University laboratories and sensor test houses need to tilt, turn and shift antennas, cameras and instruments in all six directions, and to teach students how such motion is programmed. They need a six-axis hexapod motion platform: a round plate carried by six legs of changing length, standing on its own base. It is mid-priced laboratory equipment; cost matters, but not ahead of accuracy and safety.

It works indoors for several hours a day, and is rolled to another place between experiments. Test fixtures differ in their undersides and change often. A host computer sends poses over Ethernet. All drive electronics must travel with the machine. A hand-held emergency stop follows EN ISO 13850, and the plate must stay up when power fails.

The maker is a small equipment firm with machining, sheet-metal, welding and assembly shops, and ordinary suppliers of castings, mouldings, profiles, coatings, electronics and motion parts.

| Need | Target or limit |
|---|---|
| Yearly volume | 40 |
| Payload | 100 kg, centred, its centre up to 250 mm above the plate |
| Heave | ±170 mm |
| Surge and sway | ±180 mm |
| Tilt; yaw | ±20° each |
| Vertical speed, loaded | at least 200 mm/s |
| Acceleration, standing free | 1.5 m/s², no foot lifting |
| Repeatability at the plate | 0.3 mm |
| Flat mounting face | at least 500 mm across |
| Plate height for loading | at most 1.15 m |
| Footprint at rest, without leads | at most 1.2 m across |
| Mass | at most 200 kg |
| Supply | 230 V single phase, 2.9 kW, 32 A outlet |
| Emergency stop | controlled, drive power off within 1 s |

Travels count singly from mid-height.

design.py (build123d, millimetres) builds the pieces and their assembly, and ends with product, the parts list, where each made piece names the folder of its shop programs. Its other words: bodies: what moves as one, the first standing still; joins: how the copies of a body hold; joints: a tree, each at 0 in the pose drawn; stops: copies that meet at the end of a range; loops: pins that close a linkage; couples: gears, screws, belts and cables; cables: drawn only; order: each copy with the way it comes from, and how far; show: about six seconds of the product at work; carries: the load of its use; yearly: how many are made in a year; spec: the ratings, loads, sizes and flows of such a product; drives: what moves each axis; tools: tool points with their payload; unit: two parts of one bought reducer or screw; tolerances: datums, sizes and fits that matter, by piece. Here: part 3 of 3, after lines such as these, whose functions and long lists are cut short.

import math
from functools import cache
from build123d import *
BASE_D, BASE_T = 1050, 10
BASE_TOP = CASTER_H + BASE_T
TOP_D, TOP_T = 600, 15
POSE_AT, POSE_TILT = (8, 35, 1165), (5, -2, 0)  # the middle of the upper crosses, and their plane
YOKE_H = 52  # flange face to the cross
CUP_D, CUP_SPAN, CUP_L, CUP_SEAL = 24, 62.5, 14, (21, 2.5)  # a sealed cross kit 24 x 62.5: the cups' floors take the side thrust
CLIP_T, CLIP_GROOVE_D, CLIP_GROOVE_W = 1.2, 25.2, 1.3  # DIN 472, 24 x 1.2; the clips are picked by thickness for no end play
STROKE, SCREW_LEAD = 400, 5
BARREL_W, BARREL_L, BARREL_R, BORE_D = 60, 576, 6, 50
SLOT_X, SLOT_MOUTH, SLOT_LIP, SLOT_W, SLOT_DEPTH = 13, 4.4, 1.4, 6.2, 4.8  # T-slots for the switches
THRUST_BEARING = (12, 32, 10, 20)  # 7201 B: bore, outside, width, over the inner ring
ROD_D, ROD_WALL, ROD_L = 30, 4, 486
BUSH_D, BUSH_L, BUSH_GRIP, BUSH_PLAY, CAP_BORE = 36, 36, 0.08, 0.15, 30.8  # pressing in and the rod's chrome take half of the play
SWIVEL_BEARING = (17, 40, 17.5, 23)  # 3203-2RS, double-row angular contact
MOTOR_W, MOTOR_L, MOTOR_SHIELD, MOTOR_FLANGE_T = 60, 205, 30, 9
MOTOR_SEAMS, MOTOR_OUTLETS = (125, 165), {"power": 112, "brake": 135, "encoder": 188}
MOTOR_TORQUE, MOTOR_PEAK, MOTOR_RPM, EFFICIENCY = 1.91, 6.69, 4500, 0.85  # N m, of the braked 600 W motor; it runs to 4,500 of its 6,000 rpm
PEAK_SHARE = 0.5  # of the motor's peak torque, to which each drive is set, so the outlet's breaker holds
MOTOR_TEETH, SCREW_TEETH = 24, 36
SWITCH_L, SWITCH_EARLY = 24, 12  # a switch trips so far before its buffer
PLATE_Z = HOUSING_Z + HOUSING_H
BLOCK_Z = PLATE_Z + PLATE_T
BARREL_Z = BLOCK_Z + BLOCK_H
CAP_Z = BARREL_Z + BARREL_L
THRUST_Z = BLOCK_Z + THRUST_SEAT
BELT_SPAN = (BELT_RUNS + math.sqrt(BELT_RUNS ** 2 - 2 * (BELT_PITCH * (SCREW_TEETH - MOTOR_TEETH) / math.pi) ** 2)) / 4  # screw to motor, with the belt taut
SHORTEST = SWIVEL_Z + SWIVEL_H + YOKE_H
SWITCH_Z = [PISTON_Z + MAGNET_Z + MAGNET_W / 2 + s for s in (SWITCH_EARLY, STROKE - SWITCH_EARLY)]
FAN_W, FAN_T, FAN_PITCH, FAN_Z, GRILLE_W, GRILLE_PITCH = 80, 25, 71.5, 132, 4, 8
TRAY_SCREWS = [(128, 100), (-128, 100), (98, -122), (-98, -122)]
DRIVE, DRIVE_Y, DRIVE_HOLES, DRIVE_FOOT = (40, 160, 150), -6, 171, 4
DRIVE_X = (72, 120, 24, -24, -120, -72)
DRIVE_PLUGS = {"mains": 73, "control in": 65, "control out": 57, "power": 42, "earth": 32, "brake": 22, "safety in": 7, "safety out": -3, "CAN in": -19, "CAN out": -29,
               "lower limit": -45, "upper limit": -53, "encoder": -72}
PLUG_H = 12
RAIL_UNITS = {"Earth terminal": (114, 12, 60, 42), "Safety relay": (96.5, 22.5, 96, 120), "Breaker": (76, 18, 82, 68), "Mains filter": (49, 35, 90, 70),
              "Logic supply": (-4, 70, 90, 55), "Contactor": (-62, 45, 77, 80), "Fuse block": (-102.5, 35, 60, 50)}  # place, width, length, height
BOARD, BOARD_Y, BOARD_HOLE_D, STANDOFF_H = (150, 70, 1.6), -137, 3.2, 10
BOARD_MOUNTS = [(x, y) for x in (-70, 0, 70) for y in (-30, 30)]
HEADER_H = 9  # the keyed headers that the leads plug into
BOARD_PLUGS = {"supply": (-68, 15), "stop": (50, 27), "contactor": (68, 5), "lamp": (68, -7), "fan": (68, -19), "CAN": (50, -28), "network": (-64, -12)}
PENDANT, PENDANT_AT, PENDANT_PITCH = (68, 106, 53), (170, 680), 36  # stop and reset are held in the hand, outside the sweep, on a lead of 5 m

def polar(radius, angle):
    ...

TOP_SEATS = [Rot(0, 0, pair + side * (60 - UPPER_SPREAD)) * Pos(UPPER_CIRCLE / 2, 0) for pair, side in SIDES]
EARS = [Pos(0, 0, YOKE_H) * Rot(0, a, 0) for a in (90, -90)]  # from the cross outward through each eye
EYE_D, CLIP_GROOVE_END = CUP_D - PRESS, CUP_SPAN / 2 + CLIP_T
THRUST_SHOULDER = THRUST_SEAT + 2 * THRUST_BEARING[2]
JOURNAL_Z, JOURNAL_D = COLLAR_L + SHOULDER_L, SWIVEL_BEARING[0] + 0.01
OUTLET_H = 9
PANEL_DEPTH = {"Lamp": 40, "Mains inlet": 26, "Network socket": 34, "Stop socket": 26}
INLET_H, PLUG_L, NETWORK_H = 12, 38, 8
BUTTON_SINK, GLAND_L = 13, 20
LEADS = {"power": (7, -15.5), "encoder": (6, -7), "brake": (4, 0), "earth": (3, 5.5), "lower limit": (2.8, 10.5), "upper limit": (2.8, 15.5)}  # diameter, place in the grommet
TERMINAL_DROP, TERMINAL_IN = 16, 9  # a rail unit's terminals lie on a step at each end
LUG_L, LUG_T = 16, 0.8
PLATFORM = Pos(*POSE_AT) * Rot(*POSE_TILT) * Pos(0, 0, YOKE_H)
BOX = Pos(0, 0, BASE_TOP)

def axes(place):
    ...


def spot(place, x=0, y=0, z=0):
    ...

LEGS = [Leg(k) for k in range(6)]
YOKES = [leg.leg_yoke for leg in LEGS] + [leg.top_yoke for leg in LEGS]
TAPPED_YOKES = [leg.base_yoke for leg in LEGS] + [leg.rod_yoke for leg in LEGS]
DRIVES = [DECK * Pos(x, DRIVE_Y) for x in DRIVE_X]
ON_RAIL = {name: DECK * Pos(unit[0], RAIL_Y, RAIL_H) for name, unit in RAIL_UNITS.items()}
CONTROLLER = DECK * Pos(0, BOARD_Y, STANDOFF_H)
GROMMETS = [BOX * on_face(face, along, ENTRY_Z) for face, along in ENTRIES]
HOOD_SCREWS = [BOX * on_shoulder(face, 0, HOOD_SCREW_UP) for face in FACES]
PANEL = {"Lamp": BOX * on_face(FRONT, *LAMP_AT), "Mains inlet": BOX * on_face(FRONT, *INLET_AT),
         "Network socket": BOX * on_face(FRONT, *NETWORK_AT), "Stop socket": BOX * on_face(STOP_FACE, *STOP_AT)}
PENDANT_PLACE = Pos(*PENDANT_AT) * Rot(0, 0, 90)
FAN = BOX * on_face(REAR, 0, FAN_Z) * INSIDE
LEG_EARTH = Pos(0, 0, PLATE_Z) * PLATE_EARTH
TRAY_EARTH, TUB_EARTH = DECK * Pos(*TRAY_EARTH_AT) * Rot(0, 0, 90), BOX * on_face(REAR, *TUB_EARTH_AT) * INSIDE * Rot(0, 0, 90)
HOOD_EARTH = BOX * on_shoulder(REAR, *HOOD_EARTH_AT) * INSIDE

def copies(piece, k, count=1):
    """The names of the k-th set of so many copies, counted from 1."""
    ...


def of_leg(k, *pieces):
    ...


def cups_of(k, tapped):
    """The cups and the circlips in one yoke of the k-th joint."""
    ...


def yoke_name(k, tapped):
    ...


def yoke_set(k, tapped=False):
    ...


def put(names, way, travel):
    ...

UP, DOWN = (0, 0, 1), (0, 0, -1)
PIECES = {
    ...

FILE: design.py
    **{name: {"bought": size} for name, size in {
        "Motor nut": "ISO4032 M5", "Rail screw": "ISO7380 M4x6", "Tray earth screw": "ISO7380 M4x6", "Hood earth screw": "ISO7380 M4x10", "Earth nut": "ISO10511 M4",
        "Leg earth screw": "ISO7380 M4x6", "Caster nut": "ISO4035 M12",
        "Clinch nut": "CLINCH M4", "Window screw with nylon patch": "ISO7380 M4x10", "Handle screw": "ISO7380 M4x8", "Rivet": "RIVET 3x2.5", "Fan nut": "ISO10511 M4"}.items()},
}


def leg_bodies(k):
    return {
        f"lower cross {k}": [f"Cross-{k}"],
        f"cylinder {k}": yoke_set(k) + of_leg(k, "Belt housing", "Housing screw", "Motor plate", "Barrel screw", "Bearing block", "Screw bearing outer", "Bearing ring", "Lip seal",
                                              "Lower buffer", "Barrel", "Breather", "Limit switch", "Front cap", "Cap screw", "Rod bush", "Upper buffer", "Wiper",
                                              "Motor end shield", "Motor case", "Motor screw", "Motor nut", "Belt", "Earth lug", "Leg earth screw"),
        f"screw {k}": [f"Set screw-{k + 6}", *of_leg(k, "Ball screw", "Seal sleeve", "Screw bearing inner", "Bearing spacer", "Screw locknut", "Pulley key", "Screw pulley", "Tip guide", "Tip washer", "Tip screw")],
        f"rotor {k}": of_leg(k, "Motor rotor", "Motor pulley", "Set screw"),
        f"rod {k}": of_leg(k, "Ball nut", "Grease nipple", "Piston screw", "Piston", "Guide band", "Magnet band", "Guide key", "Rod", "Swivel stud", "Swivel bearing inner", "Swivel locknut"),
        f"swivel {k}": yoke_set(k + 6, tapped=True) + of_leg(k, "Swivel housing", "Swivel bearing outer", "Swivel cover", "Cover screw", "Swivel screw"),
        f"upper cross {k}": [f"Cross-{k + 6}"],
    }


def leg_joins(k):
    pressed = [("Lip seal", "Bearing block"), ("Rod bush", "Front cap"), ("Wiper", "Front cap"),
               ("Swivel bearing inner", "Swivel stud"), ("Pulley key", "Ball screw")]
    return [*[[name, f"{seat}-{k}", "press"] for piece, seat in pressed for name in of_leg(k, piece)],
            [f"Lower buffer-{k}", f"Bearing block-{k}", "snap"], [f"Upper buffer-{k}", f"Front cap-{k}", "snap"],
            *[[name, f"Barrel-{k}", "clamp"] for name in of_leg(k, "Limit switch")]]  # by the switch's own grub screw, which isn't drawn


def joint_joins(k):
    return [[name, yoke_name(k, tapped), kind] for tapped in (False, True) for names, kind in zip(cups_of(k, tapped), ("press", "snap")) for name in names]


def hinge(name, on, moves, at, axis, swing=None):
    return {"name": name, "type": "hinge", "on": on, "moves": moves, "at": list(at), "axis": list(axis), **({"range": swing} if swing else {})}


LOWER_SWING, UPPER_SWING = 40, 60  # either side of straight; the pivots have no stops of their own: these are limits for the controller's program


def swings(limit, below, above, first_pin, second_pin):
    """The ranges of a joint's two pivots, from where they stand; below and above are its yokes' axes."""
    normal = first_pin.cross(second_pin)
    normal *= math.copysign(1, normal.dot(below))
    bent = [math.degrees(math.asin(a.cross(b).dot(pin))) for a, b, pin in ((below, normal, first_pin), (normal, above, second_pin))]
    return [[round(-limit - angle, 1), round(limit - angle, 1)] for angle in bent]


NORMAL = axes(PLATFORM)[2]


def upper_swings(leg):
    return swings(UPPER_SWING, leg.along, NORMAL, leg.rod_pin, leg.top_pin)


def leg_joints(leg):
    k, lower = leg.number, swings(LOWER_SWING, Vector(UP), leg.along, leg.base_pin, leg.leg_pin)
    return [hinge(f"base pivot {k}", "base", f"lower cross {k}", leg.foot, leg.base_pin, lower[0]),
            hinge(f"leg pivot {k}", f"lower cross {k}", f"cylinder {k}", leg.foot, leg.leg_pin, lower[1]),
            {"name": f"leg {k}", "type": "slide", "on": f"cylinder {k}", "moves": f"rod {k}", "at": list((leg.frame * Pos(0, 0, CAP_Z)).position), "axis": list(leg.along),
             "range": [-leg.out, STROKE - leg.out]},
            hinge(f"screw {k}", f"cylinder {k}", f"screw {k}", (leg.frame * Pos(0, 0, THRUST_Z + THRUST_BEARING[2])).position, leg.along),
            hinge(f"rotor {k}", f"cylinder {k}", f"rotor {k}", leg.motor.position, leg.along),
            hinge(f"swivel {k}", f"rod {k}", f"swivel {k}", leg.swivel.position, leg.along),
            hinge(f"rod pivot {k}", f"swivel {k}", f"upper cross {k}", leg.head, leg.rod_pin, upper_swings(leg)[0])]


CROSS_TILT, CROSS_PIVOT, CROSS_PATH = 24, (20, -28), ((-21, 13), (0, 35))  # a bare cross is tilted through one eye, and drawn out over the other ear


def joint_steps(k):
    """The k-th joint, on its first yoke: the cross, then the tapped yoke, each with two cups pressed in and clipped."""
    steps = []
    for tapped, place, name in ((False, YOKES[k - 1], f"Cross-{k}"), (True, TAPPED_YOKES[k - 1], f"Tapped yoke-{k}")):
        pin, across, up = axes(place)
        angle = -CROSS_TILT if tapped else CROSS_TILT
        moves = [pin * x + up * z for x, z in CROSS_PATH]
        moves = [-move.rotate(Axis((0, 0, 0), across), angle) for move in moves] if tapped else moves
        steps.append({"put": [name], "turn": {"at": list(spot(place, CROSS_PIVOT[0], 0, YOKE_H + CROSS_PIVOT[1])), "axis": list(across), "angle": angle},
                      "path": [list(move) for move in moves]})
        steps += [put(piece, way, 25) for names in cups_of(k, tapped) for piece, way in zip(names, (pin, -pin))]
    return steps


def leg_steps(leg):
    """One cylinder, built on the bench with its swivel and its whole lower joint."""
    k, up, down, side = leg.number, leg.along, -leg.along, axes(leg.frame)[0]

    def go(piece, way, travel):
        return put(of_leg(k, piece), way, travel)

    def bearing(name, i, way):
        return put([of_leg(k, f"{name} {part}")[i] for part in ("inner", "outer")], way, 40)

    def group(name, first, *steps):
        return {"group": f"{name} {k}", "steps": [{"put": first}, *steps]}

    return [
        group("block", of_leg(k, "Bearing block"), go("Lip seal", down, 40), bearing("Screw bearing", 1, down), bearing("Screw bearing", 0, down),
              go("Bearing ring", down, 20), go("Lower buffer", up, 10)),
        group("cap", of_leg(k, "Front cap"), go("Rod bush", down, 50), go("Upper buffer", down, 10), go("Wiper", up, 10)),
        group("motor", of_leg(k, "Motor end shield", "Motor case", "Motor rotor"), go("Motor pulley", down, 35), go("Set screw", -side, 15)),
        group("swivel", of_leg(k, "Swivel housing"), bearing("Swivel bearing", 0, down), go("Swivel cover", down, 15), go("Cover screw", down, 25),
              go("Swivel stud", down, 30), go("Swivel locknut", up, 15)),  # the inner ring is backed up from above while the stud is pressed in
        group("leg", of_leg(k, "Ball screw", "Ball nut"), go("Grease nipple", -side, 10), go("Piston", up, 400), go("Piston screw", down, 25),
              {"put": of_leg(k, "Guide band", "Magnet band"), "in_place": "wound"}, go("Guide key", side, 10),
              go("Tip guide", up, 20), go("Tip washer", up, 10), go("Tip screw", up, 20), go("Rod", up, 300),
              go("Seal sleeve", down, 90), put(f"@block {k}", down, 100), go("Bearing spacer", down, 60), go("Screw locknut", down, 50), go("Pulley key", side, 10),
              go("Barrel", up, 900), go("Breather", -side, 10), go("Limit switch", up, 520), go("Motor plate", down, 60), go("Barrel screw", down, 60),
              put(f"@cap {k}", up, 380), go("Cap screw", up, 35),
              go("Screw pulley", down, 35), put(f"Set screw-{k + 6}", -side, 15), put(f"@motor {k}", up, 45),
              {"put": of_leg(k, "Belt"), "in_place": "wound"},  # it is endless: hooked over the motor's pulley and slid onto the screw's, with the motor pushed in
              go("Motor nut", down, 15), go("Motor screw", up, 25), go("Belt housing", down, 45), go("Housing screw", down, 60),
              go("Earth lug", side, 10), go("Leg earth screw", side, 10),
              put(f"@swivel {k}", up, 30), put(f"Yoke-{k}", down, 20), put(copies("Yoke screw", k, 4), down, 30), *joint_steps(k)),
    ]


def outward(place):
    return axes(place)[2]


def earth_stud(k, place):
    return [put(f"Hood earth screw-{k}", -outward(place), 15), put(f"Earth lug-{k + 7}", outward(place), 15), put(f"Earth nut-{k}", outward(place), 15)]


def tub_steps():
    """The box stays open until all is wired, so every plug and terminal is reached from above."""
    front, rear = outward(PANEL["Lamp"]), -outward(FAN)
    tub = [{"put": ["Tub-1"]}, *[put(f"Clinch nut-{i}", -outward(place), 10) for i, place in enumerate(HOOD_SCREWS, 7)],
           put("Nameplate-1", front, 10), put(copies("Rivet", 1, 4), front, 10)]
    tray = [{"put": ["Tray-1"]}, put(copies("Servo drive", 1, 6), UP, 20), put(copies("Drive screw", 1, 12), UP, 15), put("Rail-1", UP, 10), put(copies("Rail screw", 1, 2), UP, 15),
            *[put(f"{name}-1", UP, 15) for name in RAIL_UNITS], put(copies("Standoff", 1, len(BOARD_MOUNTS)), UP, 10), put("Controller board-1", UP, 10),
            put(copies("Board screw", 1, len(BOARD_MOUNTS)), UP, 10), put("Earth lug-7", UP, 10), put("Tray earth screw-1", UP, 10)]
    return [{"group": "tub", "steps": tub}, put("@tub", UP, 20), put(copies("Tray spacer", 1, len(TRAY_SCREWS)), UP, 200),
            {"group": "tray", "steps": tray}, put("@tray", UP, 200), put(copies("Tray screw", 1, len(TRAY_SCREWS)), UP, 200),
            *[step for i, (name, place) in enumerate(PANEL.items(), 1) for step in (put(f"{name}-1", outward(place), 50), put(f"Panel nut-{i}", -outward(place), 45))],
            {"put": ["Fan-1"], "path": [list(-rear * 15), [0, 0, 120]]}, put(copies("Fan screw", 1, 4), rear, 40), put(copies("Fan nut", 1, 4), -rear, 12), *earth_stud(1, TUB_EARTH)]


def hood_steps():
    """The hood passes level between the front legs; with the plate parked low, it passes on edge."""
    hood = [{"put": ["Hood-1"]}, put(copies("Clinch nut", 1, 6), DOWN, 10), put(copies("Handle", 1, 2), UP, 10), put(copies("Handle screw", 1, 4), DOWN, 15),
            put("Window-1", UP, 10), put(copies("Window screw with nylon patch", 1, 6), UP, 15), *earth_stud(2, HOOD_EARTH)]
    return [*[put(f"Grommet-{i}", outward(place), 15) for i, place in enumerate(GROMMETS, 1)],
            {"group": "hood", "steps": hood}, {"put": ["@hood"], "path": [[0, 0, 20], [0, -BASE_D * 0.75, 0]]},
            *[put(f"Hood screw-{i}", outward(place), 15) for i, place in enumerate(HOOD_SCREWS, 1)],
            *[put(f"{plug}-1", outward(PANEL[socket]), 20) for plug, socket in (("Mains plug", "Mains inlet"), ("Network plug", "Network socket"), ("Stop plug", "Stop socket"))],
            put(["Pendant-1", "Stop button-1", "Reset button-1"], UP, 20)]


# Every screw of the legs and yokes, the bearing ring, the breather and both ends of the rod go in with medium thread lock; the earth screws go in dry.
# Barrel and front cap are tightened with the piston run up to each, which centres them. Ball nuts and screw bearings are greased.
# The plate hangs in a hoist while its legs are screwed on, and is then lowered onto the base, which lies on trestles.
ORDER = [
    {"put": ["Base plate-1"]},
    *[put([f"Caster {part}-{i}" for part in ("body", "wheel", "foot")], DOWN, 20) for i in (1, 2, 3)],
    put(copies("Caster nut", 1, 3), UP, 10), put(copies("Levelling foot", 1, 3), DOWN, 30), put(copies("Foot nut", 1, 3), UP, 20),
    *tub_steps(),
    *[step for leg in LEGS for step in leg_steps(leg)],
    {"group": "platform", "steps": [{"put": ["Top plate-1"]}, put(copies("Yoke", 2, 6), -NORMAL, 10), put(copies("Yoke screw", 2, 24), -NORMAL, 25),
                                    *[step for k in range(7, 13) for step in joint_steps(k)],
                                    *[step for leg in LEGS for step in (put(f"@leg {leg.number}", -leg.along, 40),
                                                                        *[put(name, -leg.along, 40) for name in of_leg(leg.number, "Swivel screw")])]]},
    put("@platform", UP, 300), put(copies("Base screw", 1, 24), DOWN, 25),
    *hood_steps(),
]


def strokes(shift=(0, 0, 0), turn=(0, 0, 0)):
    """The controller's sum: how far each leg moves from the pose drawn to bring the plate to a pose, which is given from the level, centred one."""
    plane = Pos(0, 0, POSE_AT[2]) * Pos(*shift) * Rot(*turn)
    return {f"leg {leg.number}": round(((plane * seat).position - leg.foot).length - SHORTEST - leg.out, 1) for leg, seat in zip(LEGS, TOP_SEATS)}


def way(body, corners, radius):
    """Points and directions along straight runs whose corners are rounded."""
    points = [Vector(p) for p in corners]
    through = [(points[0], (points[1] - points[0]).normalized())]
    for i, (a, b, c) in enumerate(zip(points, points[1:], points[2:])):
        into, out = (b - a).normalized(), (c - b).normalized()
        room = min((b - through[-1][0]).length, (c - b).length / (1 if i == len(points) - 3 else 2))
        back = min(radius * math.tan(math.radians(into.get_angle(out) / 2)), room)
        through += [(b - into * back, into), (b + out * back, out)]
    through.append((points[-1], (points[-1] - points[-2]).normalized()))
    return [[body, list(p), list(d)] for i, (p, d) in enumerate(through) if i == 0 or (p - through[i - 1][0]).length > 0.5]


def at_level(point, level):
    return Vector(point.X, point.Y, BASE_TOP + level)


def cable(name, d, through, finish="black rubber"):
    return {"name": name, "d": d, "finish": finish, "through": through}


def jumper(name, d, start, end, level, finish="black rubber"):
    """A lead in the box, over the top at a level. Each end is a terminal that looks up, or a list of corners that starts on a terminal."""
    start, end = [e if isinstance(e, list) else [e] for e in (start, end)]
    return cable(name, d, way("base", [*start, at_level(start[-1], level), at_level(end[-1], level), *end[::-1]], 4 * d), finish)


def drive_plug(k, name):
    return spot(DRIVES[k - 1], 0, DRIVE_PLUGS[name], DRIVE[2] + PLUG_H)


def board_plug(name):
    return spot(CONTROLLER, *BOARD_PLUGS[name], BOARD[2] + HEADER_H)


def terminal(unit, end, x=0):
    """end: -1 toward the drives, 1 toward the rear wall."""
    _, _, length, height = RAIL_UNITS[unit]
    return spot(ON_RAIL[unit], x, end * (length / 2 - TERMINAL_IN), height - TERMINAL_DROP)


def behind(name, run, x=0, y=0):
    return [spot(PANEL[name], x, y, -PANEL_DEPTH[name] - z) for z in (0, run)]


LEAD_LEVELS = {"power": 202, "encoder": 210, "brake": 190, "earth": 195, "lower limit": 216, "upper limit": 220}
LEAD_HANGS = {"power": (146, 0), "brake": (153, 0), "encoder": (160, 0), "lower limit": (130, 16), "upper limit": (130, 22)}  # where each leaves the cylinder

def leg_lead(leg, name):
    """From motor, lug or switch, in a loose loop down to the base, through the grommet, up inside the wall, and over the top to its plug."""
    k, (d, along) = leg.number, LEADS[name]
    if name in MOTOR_OUTLETS:
        x, z = LEAD_HANGS[name][0], BLOCK_Z + MOTOR_OUTLETS[name]
        on_leg = [(BELT_SPAN + MOTOR_W / 2 + OUTLET_H, 0, z), (x, 0, z), (x, 0, BARREL_Z + 20)]
    elif name == "earth":
        on_leg = [tuple(spot(LEG_EARTH, LUG_L + run, 0, off)) for run, off in ((0, 2.5), (10, 2.5), (30, 22))]
    else:
        (x, y), upper = LEAD_HANGS[name], name == "upper limit"
        slot, floor, clear, z = -SLOT_X if upper else SLOT_X, BARREL_W / 2 - 3.1, BARREL_W / 2 + 8 + 4 * upper, BARREL_Z + 40
        on_leg = [(slot, floor, SWITCH_Z[upper] - SWITCH_L / 2), (slot, floor, z + 24), (slot, clear, z), (x - 20, clear, z - 16), (x, y, z - 24), (x, y, PLATE_Z + 20)]
        on_leg = [(a, b * leg.side, c) for a, b, c in on_leg]
    grommet, flat = GROMMETS[k - 1], 8
    hang, gate = at_level(spot(leg.frame, 150, 0, PLATE_Z), flat), at_level(spot(grommet, 0, 0, 60), flat)
    heading = (gate - hang).normalized()
    landing = hang + (gate - hang) * 0.35 + heading.cross(Vector(UP)) * along
    plug, rise, level = drive_plug(k, name), spot(grommet, along, 0, -34), LEAD_LEVELS[name]
    on_base = [landing, spot(grommet, along, 0, 60), rise, at_level(rise, level), at_level(plug, level), plug]
    through = way(f"cylinder {k}", [spot(leg.frame, *p) for p in on_leg], 4 * d) + way("base", on_base, 4 * d)
    return cable(f"{name} {k}" + " with earth core" * (name == "power"), d, through, EARTH if name == "earth" else "black rubber")


def floor_lead(name, plug, length, d, drift, finish):
    start = spot(plug, 0, 0, length)
    run = [(start.X + drift / 4, start.Y - 45, start.Z), (start.X + drift / 2, start.Y - 110, BASE_TOP + d / 2 + 0.5), (start.X + drift, -BASE_D / 2 - 25, BASE_TOP + d / 2 + 0.5),
           (start.X + drift, -BASE_D / 2 - 90, d / 2 + 0.5), (start.X + drift, -BASE_D / 2 - 160, d / 2 + 0.5)]
    return cable(name, d, way("base", [start, start + Vector(0, -9, 0), *run], 6 * d), finish)


def pendant_lead(d=7, coil=(-130, 700), radius=130, turns=4):
    """Over the base's rim between two legs, and round the back, where what isn't needed of it lies coiled."""
    start, gland, low = PANEL["Stop socket"] * Pos(0, 0, INLET_H + PLUG_L), PENDANT_PLACE * Pos(0, -PENDANT[1] / 2 - GLAND_L, PENDANT[2] / 2), d / 2 + 0.5
    rim = [(*polar(r, 45), z + low) for r, z in ((380, BASE_TOP), (BASE_D / 2 + 25, BASE_TOP), (BASE_D / 2 + 90, 0))]
    loops = [["base", [coil[0] + x, coil[1] + y, low + i * 2 * low / 4], [y / radius, -x / radius, 0]] for i in range(4 * turns - 1) for x, y in [polar(radius, -90 - 90 * i)]]
    out = way("base", [spot(start), spot(start, 0, 0, 45), *rim, (300, coil[1] - radius, low), (0, coil[1] - radius, low)], 6 * d)
    back = way("base", [(0, coil[1] + radius, 8 * turns), (320, coil[1] + radius, low), spot(gland, 0, -80), spot(gland)], 10 * d)
    return cable("pendant lead", d, out + loops + back)


def filter_earth(d=4, level=144, run=29):
    """The return of the filter's Y capacitors: back between the earth terminal's two rows of leads, then over the safety relay."""
    start, end = terminal("Earth terminal", -1), terminal("Mains filter", 1, -15)
    rise = at_level(start, level)
    return cable("earth to the filter", d, way("base", [start, rise, rise + Vector(0, run, 0), at_level(end, level), end], 4 * d), EARTH)


LIVE, NEUTRAL, EARTH, DATA, SAFETY = "brown plastic", "blue plastic", "#8fb020 plastic", "#4f8f9a plastic", "#e0c020 plastic"
ROW = sorted(range(1, 7), key=lambda k: DRIVE_X[k - 1])  # the drives from left to right
# Supply rails
#   230 V, 21.5 A (2.4 kW at the six shafts together, which the controller keeps to and the payload never asks; efficiency 0.85, power factor 0.6, and the
#                  logic supply), 81 A for a second with all drives at their torque limit and 4,500 rpm, under the breaker's instant trip of 125 A:
#                  inlet 30 A > breaker C25 > filter 30 A > contactor 40 A > fuse block, all in 4 mm2; from there a fuse T 8 A and a lead of 3 x 1 mm2
#                  to each drive (5.1 A, 13 A peak). The logic supply taps it ahead of the contactor.
#   230 V, 1.2 A of that: filter > "control supply" and "control chain" (2 x 2.5 mm2) > the control input of each drive. It lies ahead of the contactor, so the
#                  drives' processors, encoders, CAN and alarm contacts are alive while their power stages are dead.
#   24 V, 3.8 A:   logic supply > controller board (fuse 3.15 A): lamp, fan, safety relay, and a 3.3 V, 0.6 A converter for processor, Ethernet and CAN.
#   24 V, 2.1 A:   the same, through the safety relay's delayed contacts: contactor coil, and both torque-off inputs and the brake supply of each drive.
# Stop
#   Both contacts of the button go to the safety relay by "pendant lead" and "stop socket"; a pulled plug stops the machine too, and a guard switch may be looped in.
#   The relay's instant contact tells board and drives, which stop the plate together on their ramps; 0.5 s later it takes torque, brake supply and the power stages' mains away.
#   Only the reset button brings it back, and only if the contactor's mirror contact shows that it has opened.
#   Each drive's alarm contact lies in the button's loop too, and opens on a following error or a lost heartbeat: a fault at one drive stops all six.
#   A bridge in the last drive's free plug closes that loop. The controller clears alarms over CAN; a disabled drive takes missing mains as no alarm.
# For each leg k
#   motor (4.5 A, 8.5 A at the drive's torque limit): drive k, by "power k" (U, V, W and earth, 0.75 mm2)      encoder: drive k, by "encoder k"
#   brake (0.3 A): the brake output of drive k, by "brake k", so it lifts only while the motor holds      two limit switches: inputs of drive k, by their own leads
#   the cylinder's own metal: the earth terminal of drive k, by "earth k" (2.5 mm2), so no fault current passes a needle bearing
# The controller takes poses from the network socket, and commands the drives along the CAN chain; the board and the last drive each end it with 120 ohms.
CABLES = [
    *[leg_lead(leg, name) for leg in LEGS for name in LEADS],
    floor_lead("mains cord", PANEL["Mains inlet"], INLET_H + PLUG_L, 11, 10, "black rubber"),
    floor_lead("network lead", PANEL["Network socket"], NETWORK_H + 20, 5.5, 136, DATA),
    pendant_lead(),
    *[lead for x, colour in ((4.5, LIVE), (-4.5, NEUTRAL)) for lead in (
        jumper("inlet to breaker", 4, behind("Mains inlet", 54, x + 2), terminal("Breaker", -1, x), 228, colour),
        jumper("breaker to filter", 4, terminal("Breaker", 1, x), terminal("Mains filter", 1, x - 6), 96 + x, colour),
        jumper("filter to logic supply", 3, terminal("Mains filter", -1, x / 2 - 10), terminal("Logic supply", -1, -x), 92 + x, colour),
        jumper("filter to contactor", 4, terminal("Mains filter", -1, x + 6), terminal("Contactor", -1, 10 - x), 112 + x, colour),
        jumper("contactor to fuses", 4, terminal("Contactor", 1, x + 8), terminal("Fuse block", 1, -x), 104 + x, colour))],
    *[jumper(f"mains to drive {k} with earth core", 6, terminal("Fuse block", -1, 6 * i - 15), drive_plug(k, "mains"), 226 - 7 * (i % 2) if i else 200) for i, k in enumerate(ROW)],
    jumper("control supply", 7.5, terminal("Mains filter", -1, 16), drive_plug(ROW[-1], "control in"), 203),
    *[jumper("control chain", 7.5, drive_plug(b, "control out"), drive_plug(a, "control in"), 197) for a, b in zip(ROW, ROW[1:])],
    jumper("earth from the inlet", 4, behind("Mains inlet", 46, -7), terminal("Earth terminal", -1, 4), 234, EARTH),
    jumper("earth to the tray", 3, [spot(TRAY_EARTH, LUG_L + x, 0, 2.5) for x in (0, 20)], terminal("Earth terminal", -1, -4), 182, EARTH),
    filter_earth(),
    jumper("earth to the fuse block", 4, terminal("Earth terminal", 1, -4), terminal("Fuse block", 1, -13), 150, EARTH),
    jumper("earth to the tub", 3, [spot(TUB_EARTH, LUG_L + x, 0, z) for x, z in ((0, 2.5), (14, 2.5), (14, 32))], terminal("Earth terminal", 1, 0), 170, EARTH),
    cable("earth to the hood, with slack to lift it", 3, way("base", [spot(HOOD_EARTH, LUG_L, 0, 2.5), spot(HOOD_EARTH, LUG_L + 16, 0, 2.5), spot(BOX, -95, 130, 208), spot(BOX, -60, 118, 105),
                                                                     spot(BOX, 20, 118, 105), at_level(terminal("Earth terminal", 1, 4), 205), terminal("Earth terminal", 1, 4)], 12), EARTH),
    jumper("CAN", 5.5, [board_plug("CAN") + Vector(x, 0, z) for x, z in ((0, 0), (0, 25), (-14, 65))], drive_plug(ROW[-1], "CAN in"), 222, DATA),
    *[jumper("CAN chain", 5.5, drive_plug(b, "CAN out"), drive_plug(a, "CAN in"), 196, DATA) for a, b in zip(ROW, ROW[1:])],
    jumper("stop socket", 6, behind("Stop socket", 24), terminal("Safety relay", -1, 7), 208, SAFETY),
    jumper("stop", 5, board_plug("stop"), terminal("Safety relay", -1, -7), 212, SAFETY),
    jumper("mirror contact", 4, terminal("Safety relay", 1, -5), terminal("Contactor", 1, -14), 160, SAFETY),
    jumper("safety", 6, terminal("Safety relay", -1), drive_plug(ROW[-1], "safety in"), 222, SAFETY),
    *[jumper("safety chain", 6, drive_plug(b, "safety out"), drive_plug(a, "safety in"), 197, SAFETY) for a, b in zip(ROW, ROW[1:])],
    jumper("24 V", 5, terminal("Logic supply", 1, -22), board_plug("supply"), 228),
    jumper("contactor coil", 4, board_plug("contactor"), terminal("Contactor", -1, -14), 234),
    cable("lamp", 4, way("base", [*behind("Lamp", 16), board_plug("lamp")], 16)),
    jumper("fan", 3, board_plug("fan"), [spot(FAN, 22, 5 - FAN_W / 2, FAN_T + z) for z in (0, 24)], 224),
    cable("network patch", 5, way("base", [*behind("Network socket", 32), spot(CONTROLLER, -118, 12, 60), spot(CONTROLLER, -112, BOARD_PLUGS["network"][1], 9),
                                           spot(CONTROLLER, -BOARD[0] / 2, BOARD_PLUGS["network"][1], 9)], 20), DATA),
]

TRAVEL_PER_TURN = SCREW_LEAD * MOTOR_TEETH / SCREW_TEETH  # of the motor
THRUST_PER_TORQUE = 2 * math.pi * EFFICIENCY * 1000 / TRAVEL_PER_TURN
# A leg gives 3,050 N for good (2,000 N at full speed) and 5,350 N at its drive's torque limit; its brake holds 3,500 N. The motor's full peak, 10,700 N at the leg,
# would pull the belt with 350 N of the 620 N that its
# teeth bear at a stand; the screw's bearings bear 14.6 kN at rest, the swivel's 13.3 kN, and the screw buckles at 30 kN.
# From the middle of the strokes, the working space is 190 of heave, 200 of shift, 25 degrees of tilt and 25 of yaw each way, and as much of them together as
# lies between the limit switches. In it a leg bears under 1,300 N at rest, and the joints keep 5 degrees from meeting. The controller's program holds the plate to
# 2 m/s2, and refuses all other poses: strokes set at random can reach some in which the legs can't hold it.
PAYLOAD_KG = 100


def held(*fits):
    """A piece's close sizes: (diameter, height) of a round face about its z axis, and the band on the size as drawn."""
    return {"general": "ISO 2768-mK", "features": [{"at": [d / 2, 0, z], "size": band} for d, z, band in fits]}


CLIP_FACES = {"general": "ISO 2768-mK", "features": [{"at": list(spot(ear, (EYE_D + CLIP_GROOVE_D) / 4, 0, CLIP_GROOVE_END)), "place": 0.04} for ear in EARS]}
TOLERANCES = {
    "Yoke": CLIP_FACES,
    "Tapped yoke": CLIP_FACES,
    "Bearing block": held((THRUST_BEARING[1], THRUST_SHOULDER - 4, "H7")),
    "Front cap": held((BUSH_D, -BUSH_L / 2, "H7")),
    "Rod bush": held((BUSH_D + BUSH_GRIP, BUSH_L / 2, "js7"), (ROD_D + BUSH_PLAY, BUSH_L / 2, "H7")),
    "Swivel housing": held((SWIVEL_BEARING[1], SWIVEL_BEARING[2] - 4, "H7")),
    "Swivel stud": held((JOURNAL_D, JOURNAL_Z + 4, "js6")),
}

product = {
    "name": "Six-axis hexapod motion platform",
    "yearly": 40,
    "pieces": PIECES,
    "bodies": {"base": ["Base plate-1"], **{name: body for k in range(1, 7) for name, body in leg_bodies(k).items()},
               "platform": ["Top plate-1", *[name for k in range(7, 13) for name in yoke_set(k)]]},
    "joins": [*[join for k in range(1, 13) for join in joint_joins(k)],
              *[join for k in range(1, 7) for join in leg_joins(k)],
              *[[nut, shell, "press"] for k, shell in ((1, "Hood-1"), (2, "Tub-1")) for nut in copies("Clinch nut", k, 6)],
              *[[f"{name}-1", "Rail-1", "snap"] for name in RAIL_UNITS],
              ["Network plug-1", "Network socket-1", "snap"]],
    "joints": [*[joint for leg in LEGS for joint in leg_joints(leg)], hinge("plate pivot 1", "upper cross 1", "platform", LEGS[0].head, LEGS[0].top_pin, upper_swings(LEGS[0])[1])],
    # Each of the other five upper crosses closes its loop by two pins, one in each ear.
    "loops": [{"between": [f"upper cross {leg.number}", "platform"], "at": list(leg.head + leg.top_pin * (s * (CUP_SPAN - CUP_L) / 2)), "axis": list(leg.top_pin)}
              for leg in LEGS[1:] for s in (-1, 1)],
    "couples": [couple for k in range(1, 7) for couple in (
        {"follows": f"screw {k}", "drive": f"leg {k}", "ratio": -360 / SCREW_LEAD, "between": [f"Ball screw-{k}", f"Ball nut-{k}"], "unit": True},
        {"follows": f"rotor {k}", "drive": f"screw {k}", "between": [f"Motor pulley-{k}", f"Screw pulley-{k}"], "belt": f"Belt-{k}"})],
    "stops": [stop for leg in LEGS for k in [leg.number] for stop in (
        {"joint": f"leg {k}", "at": -leg.out, "between": [f"Ball nut-{k}", f"Lower buffer-{k}"]},
        {"joint": f"leg {k}", "at": STROKE - leg.out, "between": [f"Piston-{k}", f"Upper buffer-{k}"]})],
    "drives": [{"joint": f"leg {k}", "by": [f"Motor case-{k}", f"Motor rotor-{k}"], "rated": MOTOR_TORQUE * THRUST_PER_TORQUE // 50 * 50,
                "peak": PEAK_SHARE * MOTOR_PEAK * THRUST_PER_TORQUE // 50 * 50, "speed": round(MOTOR_RPM * TRAVEL_PER_TURN / 60), "brake": True} for k in range(1, 7)],
    "tools": [{"on": "Top plate-1", "at": list((PLATFORM * Pos(0, 0, TOP_T)).position), "payload_kg": PAYLOAD_KG}],
    "carries": [{"on": ["Top plate-1"], "newtons": 10 * PAYLOAD_KG}],
    "tolerances": TOLERANCES,
    "cables": CABLES,
    "order": ORDER,
    "show": [{"move": strokes((0, 0, -100)), "seconds": 0.8}, {"light": True, "seconds": 0.1}, {"move": strokes((0, 0, 110)), "seconds": 1.3},
             {"move": strokes((0, 0, 60), (20, 0, 0)), "seconds": 0.9}, {"move": strokes((0, 0, 40), (0, 20, 0)), "seconds": 1}, {"move": strokes(turn=(0, 0, 25)), "seconds": 0.9},
             {"move": strokes((150, 0, 0)), "seconds": 0.7}, {"move": strokes((0, -150, 0)), "seconds": 0.8}, {"move": {f"leg {k}": 0 for k in range(1, 7)}, "seconds": 0.8}],
    "spec": {"grams": 170000, "volts": 230, "watts": 2900},
}
